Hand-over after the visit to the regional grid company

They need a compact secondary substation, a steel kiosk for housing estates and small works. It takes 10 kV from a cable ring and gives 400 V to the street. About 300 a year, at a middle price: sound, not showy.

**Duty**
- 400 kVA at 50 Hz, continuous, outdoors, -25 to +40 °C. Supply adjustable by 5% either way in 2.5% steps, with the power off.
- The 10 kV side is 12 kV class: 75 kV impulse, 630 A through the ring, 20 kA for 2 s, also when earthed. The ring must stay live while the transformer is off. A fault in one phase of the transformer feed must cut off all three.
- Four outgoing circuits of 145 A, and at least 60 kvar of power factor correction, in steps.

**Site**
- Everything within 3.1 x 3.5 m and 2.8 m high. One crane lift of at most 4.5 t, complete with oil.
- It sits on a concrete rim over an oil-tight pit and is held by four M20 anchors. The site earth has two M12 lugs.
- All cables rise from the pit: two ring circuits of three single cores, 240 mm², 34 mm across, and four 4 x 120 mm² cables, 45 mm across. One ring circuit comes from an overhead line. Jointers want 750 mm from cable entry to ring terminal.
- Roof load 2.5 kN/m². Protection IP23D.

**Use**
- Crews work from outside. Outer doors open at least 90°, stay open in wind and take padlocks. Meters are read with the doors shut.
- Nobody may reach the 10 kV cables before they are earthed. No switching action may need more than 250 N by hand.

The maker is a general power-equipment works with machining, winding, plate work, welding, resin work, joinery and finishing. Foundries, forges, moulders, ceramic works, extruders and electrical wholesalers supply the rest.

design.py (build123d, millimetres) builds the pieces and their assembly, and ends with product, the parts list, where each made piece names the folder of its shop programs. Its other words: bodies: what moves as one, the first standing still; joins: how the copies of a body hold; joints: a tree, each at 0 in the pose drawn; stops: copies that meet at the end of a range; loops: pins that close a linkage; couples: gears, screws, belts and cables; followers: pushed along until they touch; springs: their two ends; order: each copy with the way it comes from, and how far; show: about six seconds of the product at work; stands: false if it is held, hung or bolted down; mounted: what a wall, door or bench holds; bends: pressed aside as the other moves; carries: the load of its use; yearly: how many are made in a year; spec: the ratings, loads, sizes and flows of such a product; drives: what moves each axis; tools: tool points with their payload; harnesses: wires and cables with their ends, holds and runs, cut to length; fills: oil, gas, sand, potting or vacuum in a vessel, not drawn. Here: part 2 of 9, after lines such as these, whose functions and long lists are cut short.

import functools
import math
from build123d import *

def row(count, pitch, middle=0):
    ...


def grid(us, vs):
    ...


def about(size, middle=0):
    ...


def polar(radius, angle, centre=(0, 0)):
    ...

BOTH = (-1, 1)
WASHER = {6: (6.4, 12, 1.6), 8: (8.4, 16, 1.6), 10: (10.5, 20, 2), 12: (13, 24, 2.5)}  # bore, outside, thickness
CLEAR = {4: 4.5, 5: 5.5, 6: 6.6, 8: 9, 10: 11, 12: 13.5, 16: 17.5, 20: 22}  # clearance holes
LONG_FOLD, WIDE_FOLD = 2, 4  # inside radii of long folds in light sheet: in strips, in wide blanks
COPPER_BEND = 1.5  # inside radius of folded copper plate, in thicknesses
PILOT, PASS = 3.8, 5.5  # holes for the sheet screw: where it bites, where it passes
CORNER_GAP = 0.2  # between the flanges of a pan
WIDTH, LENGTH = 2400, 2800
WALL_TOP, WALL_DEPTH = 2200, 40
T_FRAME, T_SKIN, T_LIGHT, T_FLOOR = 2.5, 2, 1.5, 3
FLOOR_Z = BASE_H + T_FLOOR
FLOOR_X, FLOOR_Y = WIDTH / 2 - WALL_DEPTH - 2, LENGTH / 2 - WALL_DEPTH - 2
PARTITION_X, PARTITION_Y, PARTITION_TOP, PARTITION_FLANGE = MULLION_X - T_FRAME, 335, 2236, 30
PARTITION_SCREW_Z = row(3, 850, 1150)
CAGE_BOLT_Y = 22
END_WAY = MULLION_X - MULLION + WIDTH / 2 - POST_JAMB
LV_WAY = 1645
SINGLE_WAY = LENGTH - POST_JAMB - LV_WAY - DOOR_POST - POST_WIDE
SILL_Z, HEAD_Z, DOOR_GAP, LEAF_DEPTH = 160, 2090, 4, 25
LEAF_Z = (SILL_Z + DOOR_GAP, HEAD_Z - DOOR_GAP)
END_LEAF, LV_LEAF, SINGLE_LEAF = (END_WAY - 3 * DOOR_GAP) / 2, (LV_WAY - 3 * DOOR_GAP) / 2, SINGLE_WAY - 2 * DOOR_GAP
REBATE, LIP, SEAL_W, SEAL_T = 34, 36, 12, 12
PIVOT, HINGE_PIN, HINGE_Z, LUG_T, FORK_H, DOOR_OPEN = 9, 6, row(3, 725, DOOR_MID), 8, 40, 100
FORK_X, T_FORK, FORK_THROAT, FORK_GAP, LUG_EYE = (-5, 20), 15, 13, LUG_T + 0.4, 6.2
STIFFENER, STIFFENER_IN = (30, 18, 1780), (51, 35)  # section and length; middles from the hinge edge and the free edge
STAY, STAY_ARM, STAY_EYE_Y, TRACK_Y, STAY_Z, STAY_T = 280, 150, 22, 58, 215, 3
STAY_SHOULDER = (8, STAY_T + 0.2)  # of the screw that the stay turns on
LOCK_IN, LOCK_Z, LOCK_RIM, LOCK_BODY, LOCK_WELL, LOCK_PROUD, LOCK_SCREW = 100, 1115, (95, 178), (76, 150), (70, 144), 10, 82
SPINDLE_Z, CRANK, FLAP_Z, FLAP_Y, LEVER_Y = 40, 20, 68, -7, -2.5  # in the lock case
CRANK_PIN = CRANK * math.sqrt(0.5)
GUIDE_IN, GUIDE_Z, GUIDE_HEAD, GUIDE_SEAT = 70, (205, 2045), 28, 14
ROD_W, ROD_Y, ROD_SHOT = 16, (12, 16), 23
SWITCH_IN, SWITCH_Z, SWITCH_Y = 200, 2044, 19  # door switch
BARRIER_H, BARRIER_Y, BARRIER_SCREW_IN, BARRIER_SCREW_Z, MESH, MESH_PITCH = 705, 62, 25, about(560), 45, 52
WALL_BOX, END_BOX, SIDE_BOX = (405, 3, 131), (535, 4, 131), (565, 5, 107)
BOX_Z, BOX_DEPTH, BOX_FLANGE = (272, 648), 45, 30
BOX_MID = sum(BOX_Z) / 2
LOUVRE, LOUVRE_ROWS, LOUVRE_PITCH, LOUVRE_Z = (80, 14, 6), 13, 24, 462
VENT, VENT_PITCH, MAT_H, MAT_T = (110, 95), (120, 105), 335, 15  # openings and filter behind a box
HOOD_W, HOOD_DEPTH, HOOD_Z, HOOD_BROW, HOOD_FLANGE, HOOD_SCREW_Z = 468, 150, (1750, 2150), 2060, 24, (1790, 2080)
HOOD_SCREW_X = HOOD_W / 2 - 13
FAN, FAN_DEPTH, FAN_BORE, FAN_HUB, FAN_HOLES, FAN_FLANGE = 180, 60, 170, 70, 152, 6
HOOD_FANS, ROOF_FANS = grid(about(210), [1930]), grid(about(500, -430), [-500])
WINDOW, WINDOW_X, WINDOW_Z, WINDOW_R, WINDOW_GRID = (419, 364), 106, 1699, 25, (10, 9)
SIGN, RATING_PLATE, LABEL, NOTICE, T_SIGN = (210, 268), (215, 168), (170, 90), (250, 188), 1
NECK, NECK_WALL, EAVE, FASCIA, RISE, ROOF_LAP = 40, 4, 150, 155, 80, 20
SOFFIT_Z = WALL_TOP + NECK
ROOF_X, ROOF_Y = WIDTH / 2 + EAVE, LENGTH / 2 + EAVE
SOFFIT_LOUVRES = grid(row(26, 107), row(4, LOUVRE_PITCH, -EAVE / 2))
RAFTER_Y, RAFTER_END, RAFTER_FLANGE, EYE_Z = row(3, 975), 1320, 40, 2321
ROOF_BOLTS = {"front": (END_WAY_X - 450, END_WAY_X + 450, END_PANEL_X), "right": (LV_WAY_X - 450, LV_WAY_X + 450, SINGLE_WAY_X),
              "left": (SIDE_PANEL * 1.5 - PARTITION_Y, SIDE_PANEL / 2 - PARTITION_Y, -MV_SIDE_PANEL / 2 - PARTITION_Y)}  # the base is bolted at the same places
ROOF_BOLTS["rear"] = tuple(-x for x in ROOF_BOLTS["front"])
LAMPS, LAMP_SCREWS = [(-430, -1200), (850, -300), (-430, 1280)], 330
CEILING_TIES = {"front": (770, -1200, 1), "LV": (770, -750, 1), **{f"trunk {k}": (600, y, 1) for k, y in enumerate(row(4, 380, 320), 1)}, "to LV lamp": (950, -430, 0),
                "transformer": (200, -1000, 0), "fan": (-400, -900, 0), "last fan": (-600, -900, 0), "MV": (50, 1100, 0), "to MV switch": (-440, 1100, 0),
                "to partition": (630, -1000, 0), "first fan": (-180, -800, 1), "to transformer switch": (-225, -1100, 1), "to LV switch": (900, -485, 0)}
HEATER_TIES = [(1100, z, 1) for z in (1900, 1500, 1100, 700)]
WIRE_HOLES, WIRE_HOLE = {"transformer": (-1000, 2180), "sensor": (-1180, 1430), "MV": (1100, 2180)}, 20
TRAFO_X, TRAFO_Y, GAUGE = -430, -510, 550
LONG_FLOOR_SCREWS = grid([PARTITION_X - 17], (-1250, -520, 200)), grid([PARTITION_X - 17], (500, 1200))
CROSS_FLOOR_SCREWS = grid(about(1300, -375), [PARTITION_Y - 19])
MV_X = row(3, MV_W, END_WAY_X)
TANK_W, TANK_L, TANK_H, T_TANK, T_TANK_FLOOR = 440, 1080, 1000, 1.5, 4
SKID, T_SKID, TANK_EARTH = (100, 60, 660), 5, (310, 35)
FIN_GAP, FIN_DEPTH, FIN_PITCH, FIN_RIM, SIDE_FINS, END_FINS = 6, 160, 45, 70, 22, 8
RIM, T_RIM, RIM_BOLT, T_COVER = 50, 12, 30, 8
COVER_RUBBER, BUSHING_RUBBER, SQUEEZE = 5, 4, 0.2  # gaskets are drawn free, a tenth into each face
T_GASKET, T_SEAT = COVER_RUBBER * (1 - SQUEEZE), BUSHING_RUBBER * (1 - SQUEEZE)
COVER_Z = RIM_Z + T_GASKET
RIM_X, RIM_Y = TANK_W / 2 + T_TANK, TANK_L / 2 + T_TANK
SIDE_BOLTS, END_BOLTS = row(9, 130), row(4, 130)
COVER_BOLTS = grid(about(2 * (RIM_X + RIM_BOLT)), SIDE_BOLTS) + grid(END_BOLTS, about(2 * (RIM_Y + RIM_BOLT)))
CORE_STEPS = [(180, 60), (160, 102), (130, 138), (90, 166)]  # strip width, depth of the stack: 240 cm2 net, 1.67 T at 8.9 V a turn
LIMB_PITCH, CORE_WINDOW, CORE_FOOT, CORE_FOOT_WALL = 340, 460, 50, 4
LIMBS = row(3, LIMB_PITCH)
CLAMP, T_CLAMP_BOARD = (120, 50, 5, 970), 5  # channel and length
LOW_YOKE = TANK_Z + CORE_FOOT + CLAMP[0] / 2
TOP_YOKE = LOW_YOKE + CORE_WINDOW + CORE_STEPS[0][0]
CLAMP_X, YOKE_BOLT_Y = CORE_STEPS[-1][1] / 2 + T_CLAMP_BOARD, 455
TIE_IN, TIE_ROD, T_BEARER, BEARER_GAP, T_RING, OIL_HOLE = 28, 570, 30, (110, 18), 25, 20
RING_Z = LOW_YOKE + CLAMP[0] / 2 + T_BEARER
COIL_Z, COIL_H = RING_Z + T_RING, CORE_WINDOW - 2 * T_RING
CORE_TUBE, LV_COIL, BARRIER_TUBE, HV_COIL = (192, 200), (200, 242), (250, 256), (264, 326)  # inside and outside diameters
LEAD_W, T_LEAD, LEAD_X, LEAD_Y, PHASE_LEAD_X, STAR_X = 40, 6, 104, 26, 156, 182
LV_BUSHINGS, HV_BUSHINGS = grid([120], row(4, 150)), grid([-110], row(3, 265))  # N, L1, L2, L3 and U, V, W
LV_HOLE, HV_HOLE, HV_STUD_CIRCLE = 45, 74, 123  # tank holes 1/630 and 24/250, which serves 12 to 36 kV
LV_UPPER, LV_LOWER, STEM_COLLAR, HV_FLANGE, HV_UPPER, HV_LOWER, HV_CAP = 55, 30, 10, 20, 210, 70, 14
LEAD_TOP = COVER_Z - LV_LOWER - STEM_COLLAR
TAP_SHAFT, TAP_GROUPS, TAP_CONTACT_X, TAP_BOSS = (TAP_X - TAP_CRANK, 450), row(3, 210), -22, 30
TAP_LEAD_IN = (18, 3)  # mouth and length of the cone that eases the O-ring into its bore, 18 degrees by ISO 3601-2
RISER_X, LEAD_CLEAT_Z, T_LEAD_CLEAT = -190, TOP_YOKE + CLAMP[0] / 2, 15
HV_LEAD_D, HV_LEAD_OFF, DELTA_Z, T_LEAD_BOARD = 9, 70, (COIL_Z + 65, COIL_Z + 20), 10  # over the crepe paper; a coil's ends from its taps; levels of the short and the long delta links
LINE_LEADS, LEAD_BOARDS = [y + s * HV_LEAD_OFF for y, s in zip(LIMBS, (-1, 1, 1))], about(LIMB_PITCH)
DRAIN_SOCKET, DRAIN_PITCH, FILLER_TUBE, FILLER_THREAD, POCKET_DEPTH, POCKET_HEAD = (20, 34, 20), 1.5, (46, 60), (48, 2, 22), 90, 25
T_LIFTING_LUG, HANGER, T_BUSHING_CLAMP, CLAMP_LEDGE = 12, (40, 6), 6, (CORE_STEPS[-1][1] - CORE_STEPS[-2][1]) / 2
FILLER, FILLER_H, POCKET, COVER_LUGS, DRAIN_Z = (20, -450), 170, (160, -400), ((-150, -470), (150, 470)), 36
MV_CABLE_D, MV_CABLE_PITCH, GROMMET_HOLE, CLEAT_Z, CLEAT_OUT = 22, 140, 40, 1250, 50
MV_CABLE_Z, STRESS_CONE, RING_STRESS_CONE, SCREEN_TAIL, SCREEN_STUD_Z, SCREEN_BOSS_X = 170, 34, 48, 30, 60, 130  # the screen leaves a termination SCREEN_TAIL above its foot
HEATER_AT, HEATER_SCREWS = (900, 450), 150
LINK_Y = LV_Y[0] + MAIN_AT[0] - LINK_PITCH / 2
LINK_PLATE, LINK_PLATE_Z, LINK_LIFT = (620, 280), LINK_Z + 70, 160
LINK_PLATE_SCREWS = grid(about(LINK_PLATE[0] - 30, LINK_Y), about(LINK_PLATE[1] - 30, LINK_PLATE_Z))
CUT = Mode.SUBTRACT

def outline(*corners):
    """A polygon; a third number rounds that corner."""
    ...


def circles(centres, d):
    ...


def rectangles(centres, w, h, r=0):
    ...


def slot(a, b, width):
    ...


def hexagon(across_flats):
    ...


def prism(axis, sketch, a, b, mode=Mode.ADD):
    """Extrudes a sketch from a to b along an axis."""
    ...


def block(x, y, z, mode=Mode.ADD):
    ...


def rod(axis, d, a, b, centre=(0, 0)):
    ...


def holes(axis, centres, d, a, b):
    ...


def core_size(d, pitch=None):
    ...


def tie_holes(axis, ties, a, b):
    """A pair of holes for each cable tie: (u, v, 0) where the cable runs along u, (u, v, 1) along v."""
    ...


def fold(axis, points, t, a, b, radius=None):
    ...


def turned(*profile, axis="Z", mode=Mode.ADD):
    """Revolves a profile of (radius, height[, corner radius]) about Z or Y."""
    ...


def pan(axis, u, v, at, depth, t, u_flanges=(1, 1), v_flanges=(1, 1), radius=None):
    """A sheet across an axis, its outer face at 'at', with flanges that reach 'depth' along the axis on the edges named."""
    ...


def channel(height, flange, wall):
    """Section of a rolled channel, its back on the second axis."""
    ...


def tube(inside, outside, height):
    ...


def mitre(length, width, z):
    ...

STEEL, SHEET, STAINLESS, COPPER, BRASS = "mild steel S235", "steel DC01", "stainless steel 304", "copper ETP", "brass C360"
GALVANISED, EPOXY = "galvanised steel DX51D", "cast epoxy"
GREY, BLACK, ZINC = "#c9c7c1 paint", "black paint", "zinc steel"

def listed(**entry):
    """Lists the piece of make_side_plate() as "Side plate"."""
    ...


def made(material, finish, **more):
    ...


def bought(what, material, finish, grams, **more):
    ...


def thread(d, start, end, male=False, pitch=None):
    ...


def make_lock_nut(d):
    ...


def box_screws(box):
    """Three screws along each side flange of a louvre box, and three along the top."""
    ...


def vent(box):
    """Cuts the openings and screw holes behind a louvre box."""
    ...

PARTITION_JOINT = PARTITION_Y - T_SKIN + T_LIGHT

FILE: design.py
PARTITION_END = LENGTH / 2 - 10


def long_partition(end, floor_screws):
    """Between the LV room and the others, from the joint to the front (-1) or rear (1) mullion"""
    x = (PARTITION_X - PARTITION_FLANGE, PARTITION_X)
    pan("X", sorted((PARTITION_JOINT, end * PARTITION_END)), (FLOOR_Z, PARTITION_TOP), PARTITION_X, -PARTITION_FLANGE, T_LIGHT, (end > 0, end < 0), radius=WIDE_FOLD)
    block(x, (end * FLOOR_Y, end * PARTITION_END), (WALL_TOP - 5, PARTITION_TOP), CUT)
    holes("X", grid([end * (LENGTH / 2 - 25)], PARTITION_SCREW_Z), CLEAR[6], *x)
    holes("Y", grid([PARTITION_X - 17], PARTITION_SCREW_Z), PILOT if end > 0 else PASS, *about(2 * T_LIGHT, PARTITION_JOINT))
    holes("Z", floor_screws, CLEAR[6], FLOOR_Z, FLOOR_Z + T_LIGHT)
    holes("X", [p for p in WIRE_HOLES.values() if p[0] * end > 0], WIRE_HOLE, *x)


@made(GALVANISED, ZINC)
def make_front_partition():
    with BuildPart() as part:
        long_partition(-1, LONG_FLOOR_SCREWS[0])
        block((PARTITION_X - PARTITION_FLANGE, PARTITION_X), (PARTITION_JOINT - T_LIGHT - WIDE_FOLD, PARTITION_JOINT), (FLOOR_Z, FLOOR_Z + T_LIGHT), CUT)  # the foot passes the cross partition
        prism("X", rectangles([(LINK_Y, LINK_PLATE_Z)], LINK_PLATE[0] - 60, LINK_PLATE[1] - 60, 10), *about(10, PARTITION_X), CUT)  # one window round all four bars
        holes("X", LINK_PLATE_SCREWS, PILOT, *about(10, PARTITION_X))
    return part.part


@made(GALVANISED, ZINC)
def make_rear_partition():
    with BuildPart() as part:
        long_partition(1, LONG_FLOOR_SCREWS[1])
        holes("X", grid([HEATER_AT[0]], about(HEATER_SCREWS, HEATER_AT[1])), PILOT, *about(10, PARTITION_X))
        tie_holes("X", HEATER_TIES, *about(10, PARTITION_X))
    return part.part


CROSS_FACE = PARTITION_Y - T_SKIN
CROSS_SCREW_X = (25 - WIDTH / 2, PARTITION_X - 17)


@made(GALVANISED, ZINC)
def make_cross_partition():
    x, y = (10 - WIDTH / 2, PARTITION_X - 6), (CROSS_FACE - PARTITION_FLANGE, CROSS_FACE)
    with BuildPart() as part:
        pan("Y", x, (FLOOR_Z, PARTITION_TOP), CROSS_FACE, -PARTITION_FLANGE, T_LIGHT, (0, 0))
        for corner in ((x[0], -FLOOR_X), (PARTITION_X - PARTITION_FLANGE - 2, x[1])):
            block(corner, y, (FLOOR_Z, FLOOR_Z + 8), CUT)
            block(corner, y, (WALL_TOP - 8, PARTITION_TOP), CUT)
        holes("Y", grid(CROSS_SCREW_X, PARTITION_SCREW_Z), PASS, *y)
        holes("Z", CROSS_FLOOR_SCREWS, CLEAR[6], FLOOR_Z, FLOOR_Z + T_LIGHT)
        holes("Y", grid(row(3, MV_CABLE_PITCH, MV_X[0]), [FLOOR_Z + MV_CABLE_Z]), GROMMET_HOLE, *y)
        holes("Y", grid(about(MV_CABLE_PITCH, MV_X[0]), [CLEAT_Z]), CLEAR[8], *y)
    return part.part


def edge_grommet(hole, t):
    r = hole / 2
    with BuildPart() as part:
        turned((r - 2.5, -2), (r, -2), (r + 0.7, 0), (r, 0), (r, t), (r + 2.5, t), (r + 2.5, t + 2), (r - 2.5, t + 2))
    return part.part


@bought("EPDM wiring grommet, hole 20, bore 15, sheet 1.5", "rubber EPDM", "black rubber", 2)
def make_wire_grommet():
    return edge_grommet(WIRE_HOLE, T_LIGHT)


@made(SHEET, "yellow paint")
def make_mesh_barrier():
    """Behind the transformer doors; it comes off only with a tool"""
    tip, side = END_WAY / 2 - 15, END_WAY / 2 - LIP - 1
    with BuildPart() as part:
        fold("Z", [(-tip, REBATE), (-side, REBATE), (-side, BARRIER_Y), (side, BARRIER_Y), (side, REBATE), (tip, REBATE)], -T_SKIN, *about(BARRIER_H))
        prism("Y", rectangles(grid(row(12, 2 * MESH_PITCH), row(12, MESH_PITCH)), MESH + MESH_PITCH, MESH), *about(10, BARRIER_Y), CUT)
        holes("Y", grid(about(END_WAY - 2 * BARRIER_SCREW_IN), BARRIER_SCREW_Z), CLEAR[6], REBATE - T_SKIN, REBATE)
    return part.part


# ================================================================ Ventilation
@functools.cache
def louvre_wedge():
    """The room under one pressed louvre: open toward -y, falling to the sheet on the other three sides."""
    length, w, h = LOUVRE
    with BuildPart() as part:
        prism("X", outline((-w / 2, 0), (w / 2, 0), (-w / 2, h)), *about(length))
        prism("Y", outline((-length / 2, 0), (length / 2, 0), (length / 2 - h, h), (h - length / 2, h)), *about(w), Mode.INTERSECT)
    return part.part


def louvres(spots, t):
    add([spot * louvre_wedge() for spot in spots])
    add([spot * Pos(0, 0, -t) * louvre_wedge() for spot in spots], mode=CUT)


def box_louvres(box):
    return [(x, -BOX_DEPTH, z) for x, z in grid(row(*box[1:]), row(LOUVRE_ROWS, LOUVRE_PITCH, LOUVRE_Z))]


def louvre_box(box):
    width, (low, high), t = box[0], BOX_Z, T_LIGHT
    x = width / 2
    with BuildPart() as part:
        pan("Y", (-x, x), BOX_Z, -BOX_DEPTH, BOX_DEPTH - 2 * t, t)
        for s in BOTH:
            fold("Z", [(s * (x - t), -10), (s * (x - t), 0), (s * (x + BOX_FLANGE), 0)], t, low + t + CORNER_GAP, high - t - CORNER_GAP)
            block((s * (x + t), s * (x + BOX_FLANGE)), (-t, 0), (high - 10, high + t - 0.5))
        fold("X", [(-10, high - t), (0, high - t), (0, high + BOX_FLANGE)], t, *about(width - 2 * (t + CORNER_GAP)))
        block(about(width + 2 * BOX_FLANGE), (-t, 0), (high + t, high + BOX_FLANGE))
        holes("Y", box_screws(box), PASS, -t, 0)
        louvres([facing(p, "-Y") for p in box_louvres(box)], t)
    return part.part


@made(SHEET, GREY)
def make_wall_louvre_box():
    return louvre_box(WALL_BOX)


@made(SHEET, GREY)
def make_end_louvre_box():
    return louvre_box(END_BOX)


@made(SHEET, GREY)
def make_side_louvre_box():
    return louvre_box(SIDE_BOX)


def filter_mat(columns):
    with BuildPart() as part:
        block(about(columns * VENT_PITCH[0] + 20), (-MAT_T, 0), about(MAT_H, BOX_MID))
    return part.part


@bought("air filter mat G2, 500 x 335 x 15", "foam", "dark grey foam", 70)
def make_wide_filter_mat():
    return filter_mat(4)


@bought("air filter mat G2, 380 x 335 x 15", "foam", "dark grey foam", 55)
def make_narrow_filter_mat():
    return filter_mat(3)


@made(SHEET, GREY)
def make_hood():
    (low, high), x, t = HOOD_Z, HOOD_W / 2, T_LIGHT
    with BuildPart() as part:
        fold("Z", [(HOOD_FLANGE - x, 0), (-x, 0), (-x, -HOOD_DEPTH), (x, -HOOD_DEPTH), (x, 0), (x - HOOD_FLANGE, 0)], t, low, high)
        nose = 2 * t - HOOD_DEPTH
        prism("X", outline((-HOOD_DEPTH, HOOD_BROW - 2 * t), (nose, HOOD_BROW - 2 * t), (nose, HOOD_BROW + t), (-2 * t, high), (-HOOD_DEPTH, high)), -x, x, CUT)
        fold("X", [(-HOOD_DEPTH, low), (-HOOD_DEPTH, HOOD_BROW), (-t - 1, high)], t, *about(HOOD_W - 4 * t))
        for s in BOTH:  # the flanges end in short tabs under the mouth
            block((s * (x - HOOD_FLANGE), s * (x - 2 * t)), (-t, 0), (low - 10, low))
        holes("Y", grid(about(2 * HOOD_SCREW_X), HOOD_SCREW_Z), PILOT, -t, 0)
    return part.part


@made(SHEET, GREY)
def make_hood_screen():
    with BuildPart() as part:
        prism("Z", rectangles([(0, 0)], HOOD_W - 2 * T_LIGHT, HOOD_DEPTH - 2 * T_LIGHT, 3), 0, T_LIGHT)
        prism("Z", rectangles(grid(row(4, 110), row(10, 12)), 100, 8), *about(10), CUT)
    return part.part


FAN_UNIT = "external-rotor motor with axial fan impeller and finger guard, 180 x 180 x 60, 230 V 50 W, 600 m3/h"


@bought(FAN_UNIT, "die-cast aluminium", BLACK, 1000)
def make_fan_frame():
    with BuildPart() as part:
        prism("Z", rectangles([(0, 0)], FAN, FAN, 10), 0, FAN_FLANGE)
        rod("Z", FAN - 2, 0, FAN_DEPTH)
        holes("Z", [(0, 0)], FAN_BORE, 0, FAN_DEPTH)
        for z in ((0, FAN_FLANGE), (FAN_DEPTH - 2, FAN_DEPTH)):  # motor struts, guard spokes
            block(about(FAN_BORE + 2), about(6), z)
            block(about(6), about(FAN_BORE + 2), z)
            rod("Z", FAN_HUB, *z)
        for r in row(4, 10, 60):
            turned((r - 1, FAN_DEPTH - 2), (r + 1, FAN_DEPTH - 2), (r + 1, FAN_DEPTH), (r - 1, FAN_DEPTH))
        holes("Z", grid(about(FAN_HOLES), about(FAN_HOLES)), PASS, 0, FAN_FLANGE)
        holes("Z", [(0, 0)], 8.1, 2, FAN_FLANGE)
    return part.part


@bought(FAN_UNIT, "steel", "dark grey paint", 700)
def make_fan_rotor():
    low, high = FAN_FLANGE + 0.4, FAN_DEPTH - 6
    with BuildPart() as blade:
        for r, lean, chord in ((FAN_HUB / 2 - 6, 50, 44), (FAN_BORE / 2 - 8, 30, 58)):
            with BuildSketch(Plane((r, 0, (low + high) / 2), (0, *polar(1, lean)), (1, 0, 0))):
                Rectangle(chord, 2)
        loft()
    with BuildPart() as part:
        turned((0, 2.4), (4, 2.4), (4, low), (FAN_HUB / 2, low), (FAN_HUB / 2, high, 4), (0, high))
        with PolarLocations(0, 5):
            add(blade.part)
    return part.part


# ================================================================ Doors
def leaf(width, hand, box=None):
    """A door pan, hinged on the left (-1) or on the right (1); those hinged on the right carry the lock."""
    pan("Y", about(width), LEAF_Z, 0, LEAF_DEPTH, T_SKIN)
    block(about(2 * T_SKIN, hand * width / 2), (LEAF_DEPTH - 1.5, LEAF_DEPTH), LEAF_Z, CUT)  # the hinge edge swings deeper into the seal
    for z in HINGE_Z:
        block(about(2 * T_SKIN, hand * width / 2), (2 * T_SKIN + 1, LEAF_DEPTH), about(LUG_T + 2, z), CUT)
    if box:
        vent(box)
    if hand > 0:
        lock, guide = LOCK_IN - width / 2, GUIDE_IN - width / 2
        prism("Y", rectangles([(lock, LOCK_Z)], LOCK_BODY[0] + 1, LOCK_BODY[1] + 1, 3), 0, T_SKIN, CUT)
        holes("Y", grid([lock], about(2 * LOCK_SCREW, LOCK_Z)), CLEAR[4], 0, T_SKIN)
        holes("Y", grid([guide], GUIDE_Z), GUIDE_SEAT, 0, T_SKIN)
        block(about(ROD_W + 1, guide), (ROD_Y[0] - 0.3, ROD_Y[1] + 0.3), LEAF_Z, CUT)


@made(SHEET, GREY)
def make_transformer_side_leaf():
    with BuildPart() as part:
        leaf(END_LEAF, -1, END_BOX)
    return part.part


@made(SHEET, GREY)
def make_transformer_lock_leaf():
    with BuildPart() as part:
        leaf(END_LEAF, 1, END_BOX)
    return part.part


@made(SHEET, GREY)
def make_mv_side_leaf():
    with BuildPart() as part:
        leaf(END_LEAF, -1)
    return part.part


@made(SHEET, GREY)
def make_mv_lock_leaf():
    with BuildPart() as part:
        leaf(END_LEAF, 1)
    return part.part


def window_shape(grow, centre=(0, 0)):
    return rectangles([centre], WINDOW[0] + 2 * grow, WINDOW[1] + 2 * grow, WINDOW_R + grow)


@made(SHEET, GREY)
def make_meter_leaf():
    with BuildPart() as part:
        leaf(LV_LEAF, -1, SIDE_BOX)
        prism("Y", window_shape(0, (WINDOW_X, WINDOW_Z)), 0, T_SKIN, CUT)
    return part.part


@made(SHEET, GREY)
def make_feeder_leaf():
    with BuildPart() as part:
        leaf(LV_LEAF, 1, SIDE_BOX)
    return part.part


@made(SHEET, GREY)
def make_capacitor_leaf():
    with BuildPart() as part:
        leaf(SINGLE_LEAF, 1, SIDE_BOX)
    return part.part


@made(SHEET, GREY)
def make_door_stiffener():
    w, depth, length = STIFFENER
    with BuildPart() as part:
        fold("Z", [(-w / 2, depth), (-w / 2, 0), (w / 2, 0), (w / 2, depth)], T_LIGHT, *about(length), LONG_FOLD)
    return part.part


ASTRAGAL_Z = (SILL_Z + LIP + 3, HEAD_Z - LIP - 3)


@made(SHEET, GREY)
def make_astragal():
    """On the free edge of a side leaf; the lock leaf shuts on it and holds both"""
    with BuildPart() as part:
        fold("Z", [(-2 * T_SKIN, 8), (-2 * T_SKIN, REBATE + T_SKIN), (18, REBATE + T_SKIN)], T_SKIN, *ASTRAGAL_Z)
    return part.part


@bought("EPDM sponge strip 12 x 12, self-adhesive, 1.85 m", "foam", "black rubber", 40)
def make_astragal_seal():
    with BuildPart() as part:
        block((0.5, 0.5 + SEAL_W), (REBATE - SEAL_T, REBATE), ASTRAGAL_Z)
    return part.part


def door_seal(way):  # the edges of the leaves squeeze it by a quarter
    with BuildPart() as part:
        for inset, mode in ((T_FRAME, Mode.ADD), (T_FRAME + SEAL_W, CUT)):
            block(about(way - 2 * inset), (REBATE - SEAL_T, REBATE), (SILL_Z + inset, HEAD_Z - inset), mode)
    return part.part


@bought("EPDM sponge strip 12 x 12, self-adhesive, 6.7 m", "foam", "black rubber", 140)
def make_end_seal():
    return door_seal(END_WAY)


@bought("EPDM sponge strip 12 x 12, self-adhesive, 7.1 m", "foam", "black rubber", 150)
def make_lv_seal():
    return door_seal(LV_WAY)


@bought("EPDM sponge strip 12 x 12, self-adhesive, 5.6 m", "foam", "black rubber", 120)
def make_single_seal():
    return door_seal(SINGLE_WAY)


@made(STAINLESS, "stainless steel")
def make_hinge_lug():
    """Stands on the rebate and leans toward the jamb, so that the leaf's edge swings round it"""
    eye, lean, reach = 6, 34, REBATE - PIVOT
    foot, half = reach * math.tan(math.radians(lean)), eye / math.cos(math.radians(lean))
    with BuildPart() as part:
        rod("Z", 2 * eye, *about(LUG_T))
        prism("Z", outline(polar(eye, -lean), (foot + half, reach), (foot - half, reach), polar(eye, 180 - lean)), *about(LUG_T))
        block((foot - half - 7, foot), (reach - 4, reach), about(LUG_T))
        Hole(LUG_EYE / 2)
    return part.part


@made(STAINLESS, "stainless steel")
def make_hinge_fork():
    y = (T_SKIN - PIVOT, T_SKIN - PIVOT + T_FORK)
    with BuildPart() as part:
        block(FORK_X, y, about(FORK_H))
        block((FORK_X[0], FORK_THROAT), y, about(FORK_GAP), CUT)
        Hole(HINGE_PIN / 2)
    return part.part


@bought("headed hinge pin 6 x 45, knurled under the head, stainless", STAINLESS, "stainless steel", 11)
def make_hinge_pin():
    with BuildPart() as part:
        turned((0, -45), (HINGE_PIN / 2 - 1, -45), (HINGE_PIN / 2, -43), (HINGE_PIN / 2, 0), (5, 0), (5, 2), (0, 2))
    return part.part


def stay_runner(angle):
    """How far from the hinge the stay's bolt stands in its track when the door is open by that angle."""
    eye = Vector(STAY_ARM, STAY_EYE_Y - PIVOT).rotate(Axis.Z, -angle)
    return eye.X + math.sqrt(STAY ** 2 - (TRACK_Y - PIVOT - eye.Y) ** 2)


TRACK_SLOT = (stay_runner(DOOR_OPEN) + 0.2, stay_runner(0) + 3)


@made(STEEL, GREY)
def make_stay_track():
    run, back = TRACK_SLOT[1] - TRACK_SLOT[0], REBATE + T_FRAME
    with BuildPart() as part:
        fold("X", [(back, SILL_Z + 12), (back, STAY_Z), (TRACK_Y + 14, STAY_Z)], STAY_T, *about(run + 30))
        prism("Z", slot((-run / 2, TRACK_Y), (run / 2, TRACK_Y), 6.4), STAY_Z - STAY_T, STAY_Z, CUT)
    return part.part


@made(STEEL, GREY)
def make_stay_bracket():
    with BuildPart() as part:
        fold("X", [(T_SKIN - STAY_EYE_Y, -25), (T_SKIN - STAY_EYE_Y, 0), (9, 0)], STAY_T, *about(30))
        Hole(6 / 2)
    return part.part


@made(STEEL, ZINC)
def make_wind_stay():
    with BuildPart() as part:
        prism("Z", slot((0, 0), (STAY, 0), 20), 0, STAY_T)
        holes("Z", [(0, 0)], STAY_SHOULDER[0] + 0.25, 0, STAY_T)
        holes("Z", [(STAY, 0)], 6, 0, STAY_T)
    return part.part


@bought("slotted pan head screw with shoulder DIN923 M6 x 3, stainless", STAINLESS, "stainless steel", 6, threads=[thread(6, (0, 0, 0), (0, 0, -9), True)])
def make_stay_screw():
    r, seat = STAY_SHOULDER[0] / 2, STAY_SHOULDER[1]
    with BuildPart() as part:
        turned((0, -9), (3, -9), (3, 0), (r, 0), (r, seat), (6.5, seat), (6.5, seat + 3.1), (0, seat + 3.1))
        block(about(14), about(1.6), (seat + 1.5, seat + 3.1), CUT)
    return part.part


@listed(bought="DIN137 M6")
def make_wave_washer():
    with BuildPart() as part:
        rod("Z", WASHER[6][1], 0, 0.5)
        Hole(WASHER[6][0] / 2)
    return part.part


LOCK_UNIT = "flush swing-handle rod lock with rain flap, padlockable"


@bought(LOCK_UNIT, "zinc", "#e2e3e5 paint", 520, threads=[thread(4, (0, 0, s * LOCK_SCREW), (0, -8, s * LOCK_SCREW)) for s in BOTH])
def make_lock_case():
    with BuildPart() as part:
        prism("Y", rectangles([(0, 0)], *LOCK_RIM, 7), -LOCK_PROUD, 0)
        chamfer(part.faces().sort_by(Axis.Y)[0].edges(), 3)
        prism("Y", rectangles([(0, 0)], *LOCK_BODY, 3), 0, 6)
        prism("Y", rectangles([(0, 0)], *LOCK_WELL), -LOCK_PROUD, 3.5, CUT)
        prism("Y", rectangles(grid(about(30), [-40]), 5, 20), -5, 3.5)  # cheeks that keep the folded lever from turning
        holes("Y", [(0, SPINDLE_Z)], 12.2, 3, 6)
        holes("Y", grid([0], about(2 * LOCK_SCREW)), 4, -8, 0)
        holes("X", [(FLAP_Y, FLAP_Z)], 3.2, *about(LOCK_WELL[0] + 10))
    return part.part


@bought(LOCK_UNIT, "zinc", "#777a82 paint", 110)
def make_lock_flap():
    w = about(LOCK_WELL[0] - 0.6)
    with BuildPart() as part:
        block(w, (-LOCK_PROUD, 2 - LOCK_PROUD), (10 - LOCK_WELL[1] / 2, FLAP_Z))
        rod("X", 6, *w, (FLAP_Y, FLAP_Z))
        rod("X", 3, *about(LOCK_WELL[0] + 9), (FLAP_Y, FLAP_Z))
        prism("Y", rectangles(grid([0], row(3, 7, -45)), 50, 3), -LOCK_PROUD - 1, -LOCK_PROUD)  # finger ribs
    return part.part


@bought(LOCK_UNIT, "steel", ZINC, 70)
def make_lock_spindle():
    """With the drive plate and its two pins"""
    pins = [(s * CRANK_PIN, SPINDLE_Z - s * CRANK_PIN) for s in BOTH]
    with BuildPart() as part:
        block(about(14), (-7, 3.3), about(14, SPINDLE_Z))
        rod("Y", 12, 3.3, 6.2, (0, SPINDLE_Z))
        rod("Y", 18, 6.2, 8.7, (0, SPINDLE_Z))
        prism("Y", slot(*pins, 20), 8.7, ROD_Y[0] - 0.3)
        prism("Y", circles(pins, 6), ROD_Y[0] - 0.3, ROD_Y[1] + 3)
        holes("X", [(LEVER_Y, SPINDLE_Z)], 4.2, *about(14))
    return part.part


@bought(LOCK_UNIT, "zinc", "chrome", 110)
def make_lock_lever():
    with BuildPart() as part:
        prism("X", slot((LEVER_Y, SPINDLE_Z), (LEVER_Y, SPINDLE_Z - 100), 8), *about(24))
        block(about(14.4), about(10, LEVER_Y), about(24, SPINDLE_Z), CUT)
        rod("X", 4, *about(24), (LEVER_Y, SPINDLE_Z))
    return part.part


def lock_rod(up):
    """Its head has a cross slot for a pin of the drive plate; a long slot runs on the guide stud. The origin lies under the spindle"""
    x, pin_z = GUIDE_IN - LOCK_IN, LOCK_Z + SPINDLE_Z + up * CRANK_PIN
    tip, guide = (HEAD_Z + ROD_SHOT, GUIDE_Z[1]) if up > 0 else (SILL_Z - ROD_SHOT, GUIDE_Z[0])
    knee, half = pin_z + (0 if up > 0 else -110), ROD_W / 2
    with BuildPart() as part:
        prism("Y", outline((x - half, knee), (x + half, knee), (x + half, tip - up * 6), (x + half - 3, tip), (x - half + 3, tip), (x - half, tip - up * 6)), *ROD_Y)
        if up < 0:  # cranked, to pass under the other rod's head
            prism("Y", slot((x, knee), (CRANK, pin_z - 55), ROD_W), *ROD_Y)
            block(about(ROD_W, CRANK), ROD_Y, (pin_z - 55, pin_z))
        block((-up * 4, up * (x - half)), ROD_Y, about(20, pin_z))
        prism("Y", slot((-up * (CRANK_PIN - 1), pin_z), (-up * (CRANK + 1), pin_z), 6.3), *ROD_Y, CUT)
        prism("Y", slot((x, guide), (x, guide + up * 2 * CRANK_PIN), 8.2), *ROD_Y, CUT)
    return part.part


@made(STEEL, ZINC)
def make_upper_lock_rod():
    return lock_rod(1)


@made(STEEL, ZINC)
def make_lower_lock_rod():
    return lock_rod(-1)


GUIDE_NECK = ROD_Y[1] + 0.3


@made(STAINLESS, "stainless steel")
def make_rod_guide():
    """Its round head shows on the door, above and below the lock; a knurl under the head grips the sheet."""
    knurl, lead, shoulder = GUIDE_SEAT / 2 + 0.02, GUIDE_SEAT / 2 - 0.2, ROD_Y[0] - 0.2
    with BuildPart() as part:
        turned((0, -5), (GUIDE_HEAD / 2, -5, 3), (GUIDE_HEAD / 2, 0), (knurl, 0), (knurl, 3), (lead, 3.5), (lead, shoulder), (4, shoulder), (4, GUIDE_NECK), (3, GUIDE_NECK),
               (3, 26.3), (2.3, 27), (0, 27))
    return part.part


@bought("flanged lock nut DIN6926 M6", "steel", ZINC, 4, threads=[thread(6, (0, 0, 0), (0, 0, 8.6))])
def make_guide_nut():
    with BuildPart() as part:
        rod("Z", 14, 0, WASHER[6][2])
        add(Pos(0, 0, WASHER[6][2]) * make_lock_nut(6))
        Hole(6 / 2)
    return part.part


@bought("EPDM glazing profile for 2 mm sheet, vulcanised ring", "rubber EPDM", "black rubber", 230)
def make_window_gasket():
    with BuildPart() as part:
        prism("Y", window_shape(5), -4, 0)
        prism("Y", window_shape(0), 0, T_SKIN)
        prism("Y", window_shape(5), T_SKIN, 6.5)
        prism("Y", window_shape(-8), -4, 6.5, CUT)
        prism("Y", window_shape(-3), -T_LIGHT, 4, CUT)
    return part.part


@made(SHEET, "#e4e4e0 paint")
def make_window_grille():
    (columns, rows), bar = WINDOW_GRID, 4
    across, up = (WINDOW[0] - 19) / columns, (WINDOW[1] - 22) / rows
    with BuildPart() as part:
        prism("Y", window_shape(-3), -T_LIGHT, 0)
        prism("Y", rectangles(grid(row(columns, across), row(rows, up)), across - bar, up - bar), *about(10), CUT)
    return part.part


@bought("toughened glass pane 413 x 358 x 4", "glass", "clear", 1450)
def make_window_pane():
    with BuildPart() as part:
        prism("Y", window_shape(-3), 0, 4)
    return part.part


def plate(size, r):
    with BuildPart() as part:
        prism("Y", rectangles([(0, 0)], *size, r), -T_SIGN, 0)
    return part.part


@made("aluminium 5052-H32", "white paint")
def make_safety_sign():
    return plate(SIGN, 12)


@made(STAINLESS, "#6f675d paint")
def make_rating_plate():
    return plate(RATING_PLATE, 12)


@made(STAINLESS, "#6f7268 paint")
def make_room_label():
    return plate(LABEL, 10)


@made("aluminium 5052-H32", "#d9d9e0 paint")
def make_notice_plate():
    return plate(NOTICE, 2)


@made(SHEET, GREY)
def make_door_switch_bracket():
    back = REBATE + 2 * T_FRAME
    with BuildPart() as part:
        fold("X", [(back, HEAD_Z - 12), (back, SWITCH_Z), (9, SWITCH_Z)], T_FRAME, *about(36))
        holes("Z", grid(about(20), [SWITCH_Y]), 4, SWITCH_Z, SWITCH_Z + T_FRAME)
    return part.part


DOOR_SWITCH = "door position switch, 1 NC 1 NO, 240 V 3 A"


@bought(DOOR_SWITCH, "PA6-GF30", "red plastic", 90)
def make_door_switch():
    with BuildPart() as part:
        prism("Z", rectangles([(0, -21.5)], 31, 67, 2), 0, 30)
        holes("Z", grid(about(20), [0]), 4.3, 0, 30)
        holes("Y", [(0, 12.5)], 8.2, -3, 12)
    return part.part


@bought(DOOR_SWITCH, "stainless steel", "steel", 8)
def make_door_switch_plunger():  # pressed in 4 by the shut door
    with BuildPart() as part:
        rod("Y", 8, 0, SWITCH_Y - T_SKIN, (0, 12.5))
    return part.part


# ================================================================ Roof
def under_roof(x):
    return SOFFIT_Z + FASCIA - T_LIGHT + RISE * (1 - abs(x) / ROOF_X)


def neck_tube(wall, length):
    with BuildPart() as part:
        prism("X", rectangles([(NECK / 2, NECK / 2)], NECK, NECK, NECK_WALL + 1), *about(length))
        prism("X", rectangles([(NECK / 2, NECK / 2)], NECK - 2 * NECK_WALL, NECK - 2 * NECK_WALL, 1), *about(length), CUT)
        mitre(length, NECK, (0, NECK))
        holes("Z", grid(ROOF_BOLTS[wall], [CAGE_BOLT_Y]), 8, 0, NECK_WALL)
    return part.part


@made(STEEL, GREY)
def make_front_neck():
    return neck_tube("front", WIDTH)


@made(STEEL, GREY)
def make_rear_neck():
    return neck_tube("rear", WIDTH)


@made(STEEL, GREY)
def make_right_neck():
    return neck_tube("right", LENGTH)


@made(STEEL, GREY)
def make_left_neck():
    return neck_tube("left", LENGTH)


@made(SHEET, GREY)
def make_eave():
    """Louvred soffit, fascia and a return under the roof sheet."""
    with BuildPart() as part:
        section = [(ROOF_LAP, SOFFIT_Z), (-EAVE, SOFFIT_Z), (-EAVE, under_roof(ROOF_X)), (25 - EAVE, under_roof(ROOF_X - 25))]
        fold("X", section, T_LIGHT, *about(2 * (ROOF_Y - T_LIGHT)), WIDE_FOLD)
        holes("Y", grid(RAFTER_Y[::2], [EYE_Z]), CLEAR[12], -EAVE, T_LIGHT - EAVE)
        louvres([facing((x, y, SOFFIT_Z), "-Z") for x, y in SOFFIT_LOUVRES], T_LIGHT)
    return part.part


def gable_shape(end, low):
    return outline((-end, low), (end, low), (end, under_roof(end)), (0, under_roof(0)), (-end, under_roof(end)))


@made(SHEET, GREY)
def make_gable():
    soffit = WIDTH - 2 * ROOF_LAP
    with BuildPart() as part:
        prism("Y", gable_shape(ROOF_X, SOFFIT_Z), -EAVE, T_LIGHT - EAVE)
        block(about(soffit + 2 * T_LIGHT), (-EAVE, 0), (SOFFIT_Z, SOFFIT_Z + 4), CUT)  # bend reliefs
        fold("X", [(-EAVE, SOFFIT_Z + 20), (-EAVE, SOFFIT_Z), (ROOF_LAP, SOFFIT_Z)], T_LIGHT, *about(soffit))
    return part.part


@made(SHEET, GREY)
def make_rafter():
    low, web = SOFFIT_Z + T_LIGHT, RAFTER_END - 4 * T_FRAME
    with BuildPart() as part:
        prism("Y", gable_shape(web, low + 10), *about(T_FRAME))
        fold("X", [(-T_FRAME / 2, low + 20), (-T_FRAME / 2, low), (RAFTER_FLANGE, low)], T_FRAME, -web, web)
        for s in BOTH:  # tabs for the bosses of the roof eyes
            fold("Z", [(s * (web - 20), -T_FRAME / 2), (s * RAFTER_END, -T_FRAME / 2), (s * RAFTER_END, RAFTER_FLANGE)], T_FRAME, *about(80, EYE_Z))
        holes("Y", grid(row(10, 240), [low + 80]), 90, *about(T_FRAME))  # air passes along the roof void
    return part.part


@made(STEEL, GREY)
def make_eye_boss():
    with BuildPart() as part:
        rod("Z", 30, 0, ROOF_X - T_LIGHT - RAFTER_END)
        Hole(12 / 2)
    return part.part


@bought("eye bolt DIN580 M12, 340 kg, steel C15E, zinc-plated", "forged steel C15E", ZINC, 163, threads=[thread(12, (0, 0, -20.5), (0, 0, 0), True)])
def make_roof_eye():
    with BuildPart() as part:
        turned((0, -20.5), (6, -20.5), (6, 0), (15, 0), (15, 4.5), (4, 10), (0, 10))
        with Locations(Location((0, 0, 27.5), (90, 0, 0))):
            Torus(21, 6)
    return part.part


@made(SHEET, GREY)
def make_roof_sheet():
    with BuildPart() as part:
        fold("Y", [(x, under_roof(x)) for x in (-ROOF_X, 0, ROOF_X)], -T_LIGHT, 0, ROOF_Y)
    return part.part


@bought("PIR insulation board 1200 x 900 x 25, foil faced", "foam", "aluminium", 900)
def make_roof_insulation():
    with BuildPart() as part:
        block((20, 1220), about(900), (-25, 0))
    return part.part


def ceiling(end):
    block(about(WIDTH - 2 * ROOF_LAP), (10, end * (LENGTH / 2 - ROOF_LAP)), (0, T_LIGHT))
    holes("Z", [p for x, y in LAMPS if y * end > 0 for p in grid(about(LAMP_SCREWS, x), [y])], PILOT, 0, T_LIGHT)
    tie_holes("Z", [tie for tie in CEILING_TIES.values() if tie[1] * end > 0], 0, T_LIGHT)


@made(SHEET, GREY)
def make_front_ceiling():
    with BuildPart() as part:
        ceiling(-1)
        holes("Z", ROOF_FANS, FAN_BORE, 0, T_LIGHT)
        holes("Z", [p for x, y in ROOF_FANS for p in grid(about(FAN_HOLES, x), about(FAN_HOLES, y))], PILOT, 0, T_LIGHT)
    return part.part


@made(SHEET, GREY)
def make_rear_ceiling():
    with BuildPart() as part:
        ceiling(1)
        prism("Z", rectangles(grid((-600, -260, 800), row(12, 20, 600)), 200, 8), *about(10), CUT)  # the MV and LV rooms breathe into the roof void
    return part.part


@bought("LED batten lamp 230 V 8 W", "PC", "white plastic", 180)
def make_room_lamp():
    with BuildPart() as part:
        block(about(LAMP_SCREWS + 24), about(44), (0, 4))
        prism("X", outline((-22, 4), (22, 4), (22, 34, 14), (-22, 34, 14)), *about(LAMP_SCREWS - 30))
        holes("Z", grid(about(LAMP_SCREWS), [0]), PASS, 0, 4)
    return part.part


# ================================================================ Transformer
TANK_PAINT, PORCELAIN = "#8d9a96 paint", "#4a2118 plastic"


@made(STEEL, TANK_PAINT)
def make_tank_skid():
    w, h, length = SKID
    with BuildPart() as part:
        fold("X", [(-w / 2, h), (-w / 2, 0), (w / 2, 0), (w / 2, h)], T_SKID, *about(length))
        holes("Z", grid(about(GAUGE), [0]), CLEAR[16], 0, T_SKID)
        holes("Y", [TANK_EARTH], 8, -w / 2, 0)
    return part.part


@made(STEEL, TANK_PAINT)
def make_tank_floor():
    with BuildPart() as part:
        prism("Z", rectangles([(0, 0)], TANK_W + 24, TANK_L + 24, 8), 0, T_TANK_FLOOR)
    return part.part


def fin_wall(length, count):
    fins, height = grid(row(count, FIN_PITCH), [TANK_H / 2]), TANK_H - 2 * FIN_RIM
    prism("Y", rectangles(fins, FIN_GAP + 2 * T_TANK, height), 0, FIN_DEPTH)
    block(about(length), (0, T_TANK), (0, TANK_H))
    prism("Y", rectangles(fins, FIN_GAP, height - 2 * T_TANK), -1, FIN_DEPTH - T_TANK, CUT)


@made(SHEET, TANK_PAINT)
def make_side_fin_wall():
    with BuildPart() as part:
        fin_wall(2 * RIM_Y, SIDE_FINS)
    return part.part


@made(SHEET, TANK_PAINT)
def make_end_fin_wall():
    with BuildPart() as part:
        fin_wall(TANK_W, END_FINS)
        holes("Y", [(0, DRAIN_Z)], DRAIN_SOCKET[0], 0, T_TANK)
    return part.part


@made(SHEET, TANK_PAINT)
def make_rear_fin_wall():
    with BuildPart() as part:
        fin_wall(TANK_W, END_FINS)
    return part.part


def rim_bar(length, bolts):
    """Mitred flat bar, tapped for the cover's bolts."""
    with BuildPart() as part:
        block(about(length + 2 * RIM), (0, RIM), (-T_RIM, 0))
        for s in BOTH:
            prism("Z", outline((s * length / 2, 0), (s * (length / 2 + RIM), 0), (s * (length / 2 + RIM), RIM)), -T_RIM, 0, CUT)
        holes("Z", grid(bolts, [RIM_BOLT]), 10, -T_RIM, 0)
    return part.part


@made(STEEL, TANK_PAINT)
def make_side_rim():
    return rim_bar(2 * RIM_Y, SIDE_BOLTS)


@made(STEEL, TANK_PAINT)
def make_end_rim():
    return rim_bar(2 * RIM_X, END_BOLTS)


@made(STEEL, TANK_PAINT)
def make_drain_socket():
    return tube(*DRAIN_SOCKET)


@bought("oil drain and sampling valve M20 x 1.5, capped", "brass", "brass", 260, threads=[thread(20, (0, 0, -14), (0, 0, 0), True, 1.5)])
def make_drain_valve():
    with BuildPart() as part:
        turned((0, -14), (10, -14), (10, 0), (14, 0), (14, 30), (18, 30), (18, 52, 3), (0, 52))
        prism("Z", hexagon(32), 0, 12)
    return part.part


@made("rubber NBR", "black rubber")
def make_cover_gasket():
    z = about(COVER_RUBBER, T_GASKET / 2)
    with BuildPart() as part:
        block(about(2 * (RIM_X + RIM)), about(2 * (RIM_Y + RIM)), z)
        block(about(TANK_W), about(TANK_L), z, CUT)
        holes("Z", COVER_BOLTS, CLEAR[10], *z)
    return part.part


@made(STEEL, TANK_PAINT)
def make_tank_cover():
    with BuildPart() as part:
        prism("Z", rectangles([(0, 0)], 2 * (RIM_X + RIM) + 6, 2 * (RIM_Y + RIM) + 6, 6), 0, T_COVER)
        for centres, d in ((COVER_BOLTS, CLEAR[10]), (LV_BUSHINGS, LV_HOLE), (HV_BUSHINGS, HV_HOLE), ([TAP_SHAFT], TAP_LEAD_IN[0]), ([FILLER], FILLER_TUBE[0]), ([POCKET], 20)):
            holes("Z", centres, d, -1, T_COVER + 1)
    return part.part


@made(STEEL, TANK_PAINT)
def make_lifting_lug():
    with BuildPart() as part:
        prism("Y", outline((-45, 0), (45, 0), (32, 85, 25), (-32, 85, 25)), *about(T_LIFTING_LUG))
        holes("Y", [(0, 50)], 36, *about(T_LIFTING_LUG))
    return part.part


@made(STEEL, TANK_PAINT)
def make_filler_pipe():
    d, _, length = FILLER_THREAD
    with BuildPart() as part:
        add(tube(*FILLER_TUBE, FILLER_H))
        holes("Z", [(0, 0)], d, FILLER_H - length, FILLER_H)
    return part.part

@bought("pressure relief valve 35 kPa with float oil level indicator, M48 x 2", "aluminium", "red paint", 650, threads=[thread(48, (0, 0, -18), (0, 0, 0), True, 2)])
def make_relief_valve():
    with BuildPart() as part:
        turned((0, -18), (24, -18), (24, 0), (34, 0), (34, 70), (22, 70), (22, 85), (40, 85), (40, 115, 8), (0, 115))
    return part.part


@made(STEEL, TANK_PAINT)
def make_thermometer_pocket():
    with BuildPart() as part:
        turned((0, -POCKET_DEPTH), (9.9, -POCKET_DEPTH, 2), (9.9, 0), (15, 0), (15, POCKET_HEAD), (0, POCKET_HEAD))
        holes("Z", [(0, 0)], core_size(12), 10 - POCKET_DEPTH, POCKET_HEAD)
        holes("Z", [(0, 0)], 12, 5, POCKET_HEAD)
    return part.part


@bought("Pt100 oil temperature sensor M12, stem 100", "stainless steel", "stainless steel", 120, threads=[thread(12, (0, 0, -12), (0, 0, 0), True)])
def make_oil_sensor():
    with BuildPart() as part:
        turned((0, -100), (3, -100), (3, -12), (6, -12), (6, 0), (9, 0), (9, 40), (0, 40))
        prism("Z", hexagon(19), 0, 10)
    return part.part


def stepped(corners):
    """Packets of strip, mitred at 45 degrees; corners gives a strip's outline from half its width."""
    with BuildPart() as part:
        for w, depth in CORE_STEPS:
            prism("X", outline(*corners(w / 2)), *about(depth))
    return part.part


LIMB_H = TOP_YOKE - LOW_YOKE


@made("grain-oriented electrical steel", "steel")
def make_core_yoke():
    y = LIMB_PITCH
    return stepped(lambda h: [(-y - h, h), (h - y, -h), (-h, -h), (0, 0), (h, -h), (y - h, -h), (y + h, h)])


@made("grain-oriented electrical steel", "steel")
def make_outer_core_limb():
    return stepped(lambda h: [(h, -h), (h, LIMB_H + h), (-h, LIMB_H - h), (-h, h)])


@made("grain-oriented electrical steel", "steel")
def make_middle_core_limb():
    return stepped(lambda h: [(0, 0), (h, h), (h, LIMB_H - h), (0, LIMB_H), (-h, LIMB_H - h), (-h, h)])


@made(STEEL, "red paint")
def make_yoke_clamp():
    h, flange, wall, length = CLAMP
    with BuildPart() as part:
        prism("Y", channel(h, flange, wall).moved(Pos(0, -h / 2)), *about(length))
        holes("X", grid(about(2 * YOKE_BOLT_Y), [0]), CLEAR[12], 0, wall)
        holes("Z", grid([TIE_IN], about(LIMB_PITCH)), CLEAR[12], *about(h))
        holes("Z", grid([TIE_IN], about(2 * YOKE_BOLT_Y)), CLEAR[10], *about(h))
    return part.part


@made("laminated pressboard", "#b08a52 plastic")
def make_clamp_board():
    """Insulates the clamp; its ledge carries the yoke's outer step."""
    width, length = CORE_STEPS[-1][0], about(2 * LIMB_PITCH + 160)
    with BuildPart() as part:
        block((-T_CLAMP_BOARD, 0), length, about(CLAMP[0]))
        block((-T_CLAMP_BOARD - CLAMP_LEDGE, 0), length, (-CLAMP[0] / 2, -width / 2))
    return part.part


@made(STEEL, "red paint")
def make_core_foot():
    with BuildPart() as part:
        prism("X", rectangles([(0, CORE_FOOT / 2)], CORE_FOOT, CORE_FOOT, CORE_FOOT_WALL + 1), *about(TANK_W - 4))
        prism("X", rectangles([(0, CORE_FOOT / 2)], *[CORE_FOOT - 2 * CORE_FOOT_WALL] * 2, 1), *about(TANK_W), CUT)
        holes("Z", grid(about(2 * (CLAMP_X + TIE_IN)), [0]), 10, CORE_FOOT / 2, CORE_FOOT)
    return part.part


@made(STEEL, TANK_PAINT)
def make_core_hanger():
    w, t = HANGER
    with BuildPart() as part:
        block((-t, 0), about(w), (-25, COVER_Z - TOP_YOKE))
        holes("X", [(0, 0)], CLEAR[12], -t, 0)
    return part.part


@made("densified wood", "beech")
def make_coil_bearer():
    """Carries the clamp's pressure to the end rings; its gaps pass oil and the LV leads."""
    with BuildPart() as part:
        block((0, CLAMP[1]), about(CLAMP[3]), (0, T_BEARER))
        prism("X", rectangles(grid(LIMBS, [T_BEARER]), BEARER_GAP[0], 2 * BEARER_GAP[1]), 0, CLAMP[1], CUT)
        holes("Z", grid([TIE_IN], about(LIMB_PITCH)), CLEAR[12], 0, T_BEARER)
    return part.part


@made("densified wood", "beech")
def make_lead_cleat():
    """Holds the line and tap leads off the clamp and the tank."""
    with BuildPart() as part:
        block((RISER_X - 14, -CLAMP_X - 10), about(CLAMP[3]), (0, T_LEAD_CLEAT))
        for x, ys, d in ((RISER_X, [*LIMBS, *LINE_LEADS], HV_LEAD_D), (-CLAMP_X - TIE_IN, about(2 * YOKE_BOLT_Y), CLEAR[10])):
            holes("Z", grid([x], ys), d, 0, T_LEAD_CLEAT)
    return part.part


@made("laminated pressboard", "#b08a52 plastic")
def make_lead_board():
    """Stands between two coils, its tongue between the coil bearers; it keeps the delta links 20 from the coils, the tank and each other."""
    y, edge = about(T_LEAD_BOARD), -CLAMP_X - CLAMP[1]
    tongue = (RING_Z, TOP_YOKE - CLAMP[0] / 2 - T_BEARER)
    with BuildPart() as part:
        block((RISER_X - 16, edge), y, (RING_Z - T_BEARER, LEAD_CLEAT_Z))
        block((edge, edge + 10), y, tongue)
        holes("Y", grid([edge], tongue), HV_LEAD_D, *y)  # reliefs
        holes("Y", grid([RISER_X], DELTA_Z), HV_LEAD_D, *y)
    return part.part


@made("laminated pressboard", "#b08a52 plastic")
def make_end_ring():
    with BuildPart() as part:
        rod("Z", HV_COIL[1], 0, T_RING)
        Hole(CORE_TUBE[0] / 2)
        holes("Z", [polar(sum(BARRIER_TUBE) / 4, a) for a in row(10, 30, 180)], OIL_HOLE, 0, T_RING)  # oil rises through the main duct
        prism("Z", rectangles([(LEAD_X - 12, 0)], 46, 2 * LEAD_Y + LEAD_W + 8, 5), 0, T_RING, CUT)
    return part.part


@made("insulation winding", "#b08a52 plastic")
def make_core_tube():
    return tube(*CORE_TUBE, COIL_H)


@made("copper winding", "copper")
def make_lv_coil():
    return tube(*LV_COIL, COIL_H)


@made("insulation winding", "#b08a52 plastic")
def make_barrier_tube():
    return tube(*BARRIER_TUBE, COIL_H)


@made("copper winding", "copper")
def make_hv_coil():
    return tube(*HV_COIL, COIL_H)


@listed(bought=f"ROD M12x{TIE_ROD}")
def make_tie_rod():
    with BuildPart() as part:
        rod("Z", 12, -TIE_ROD, 0)
    return part.part


LEAD_KNEE = COIL_Z + COIL_H + T_RING + 3


def lead(x, coil_ys, bushing):
    """Flat copper from the foil's ends, out under the clamp, up its side and across to a bushing's stem."""
    stem_x, stem_y = bushing
    low, high, half = LEAD_KNEE + 50, LEAD_TOP - 50, LEAD_W / 2
    with BuildPart() as part:
        for y in coil_ys:
            fold("Y", [(LEAD_X, COIL_Z + COIL_H), (LEAD_X, LEAD_KNEE + T_LEAD), (x - T_LEAD, LEAD_KNEE + T_LEAD), (x - T_LEAD, low)], T_LEAD, y - half, y + half, COPPER_BEND * T_LEAD)
        if len(coil_ys) > 1:
            prism("X", slot((coil_ys[0], low), (coil_ys[-1], low), LEAD_W), x - T_LEAD, x)
        prism("X", slot((stem_y if len(coil_ys) > 1 else coil_ys[0], low), (stem_y, high), LEAD_W), x - T_LEAD, x)
        fold("Y", [(x, high), (x, LEAD_TOP), (stem_x - half, LEAD_TOP)], T_LEAD, stem_y - half, stem_y + half, COPPER_BEND * T_LEAD)
        holes("Z", [bushing], CLEAR[12], LEAD_TOP - T_LEAD, LEAD_TOP)
    return part.part


def phase_lead(k):
    return lead(PHASE_LEAD_X, [LIMBS[k] - LEAD_Y], LV_BUSHINGS[k + 1])


@made(COPPER, "copper")
def make_front_coil_lead():
    return phase_lead(0)


@made(COPPER, "copper")
def make_middle_coil_lead():
    return phase_lead(1)


@made(COPPER, "copper")
def make_rear_coil_lead():
    return phase_lead(2)


@made(COPPER, "copper")
def make_star_bar():
    return lead(STAR_X, [y + LEAD_Y for y in LIMBS], LV_BUSHINGS[0])


def ring_gasket(inside, outside):
    with BuildPart() as part:
        rod("Z", outside, *about(BUSHING_RUBBER, T_SEAT / 2))
        Hole(inside / 2)
    return part.part


@made("rubber NBR", "black rubber")
def make_lv_seat_gasket():
    return ring_gasket(LV_HOLE - 2, 70)


@made("porcelain", PORCELAIN)
def make_lv_upper_porcelain():  # bushing 1/630
    with BuildPart() as part:
        turned((10.5, -22), (21.5, -22), (21.5, 0), (35, 0), (35, 16, 4), (27, 22, 3), (27, 30, 3), (35, 34, 2), (35, 42, 4), (24, LV_UPPER), (10.5, LV_UPPER))
    return part.part
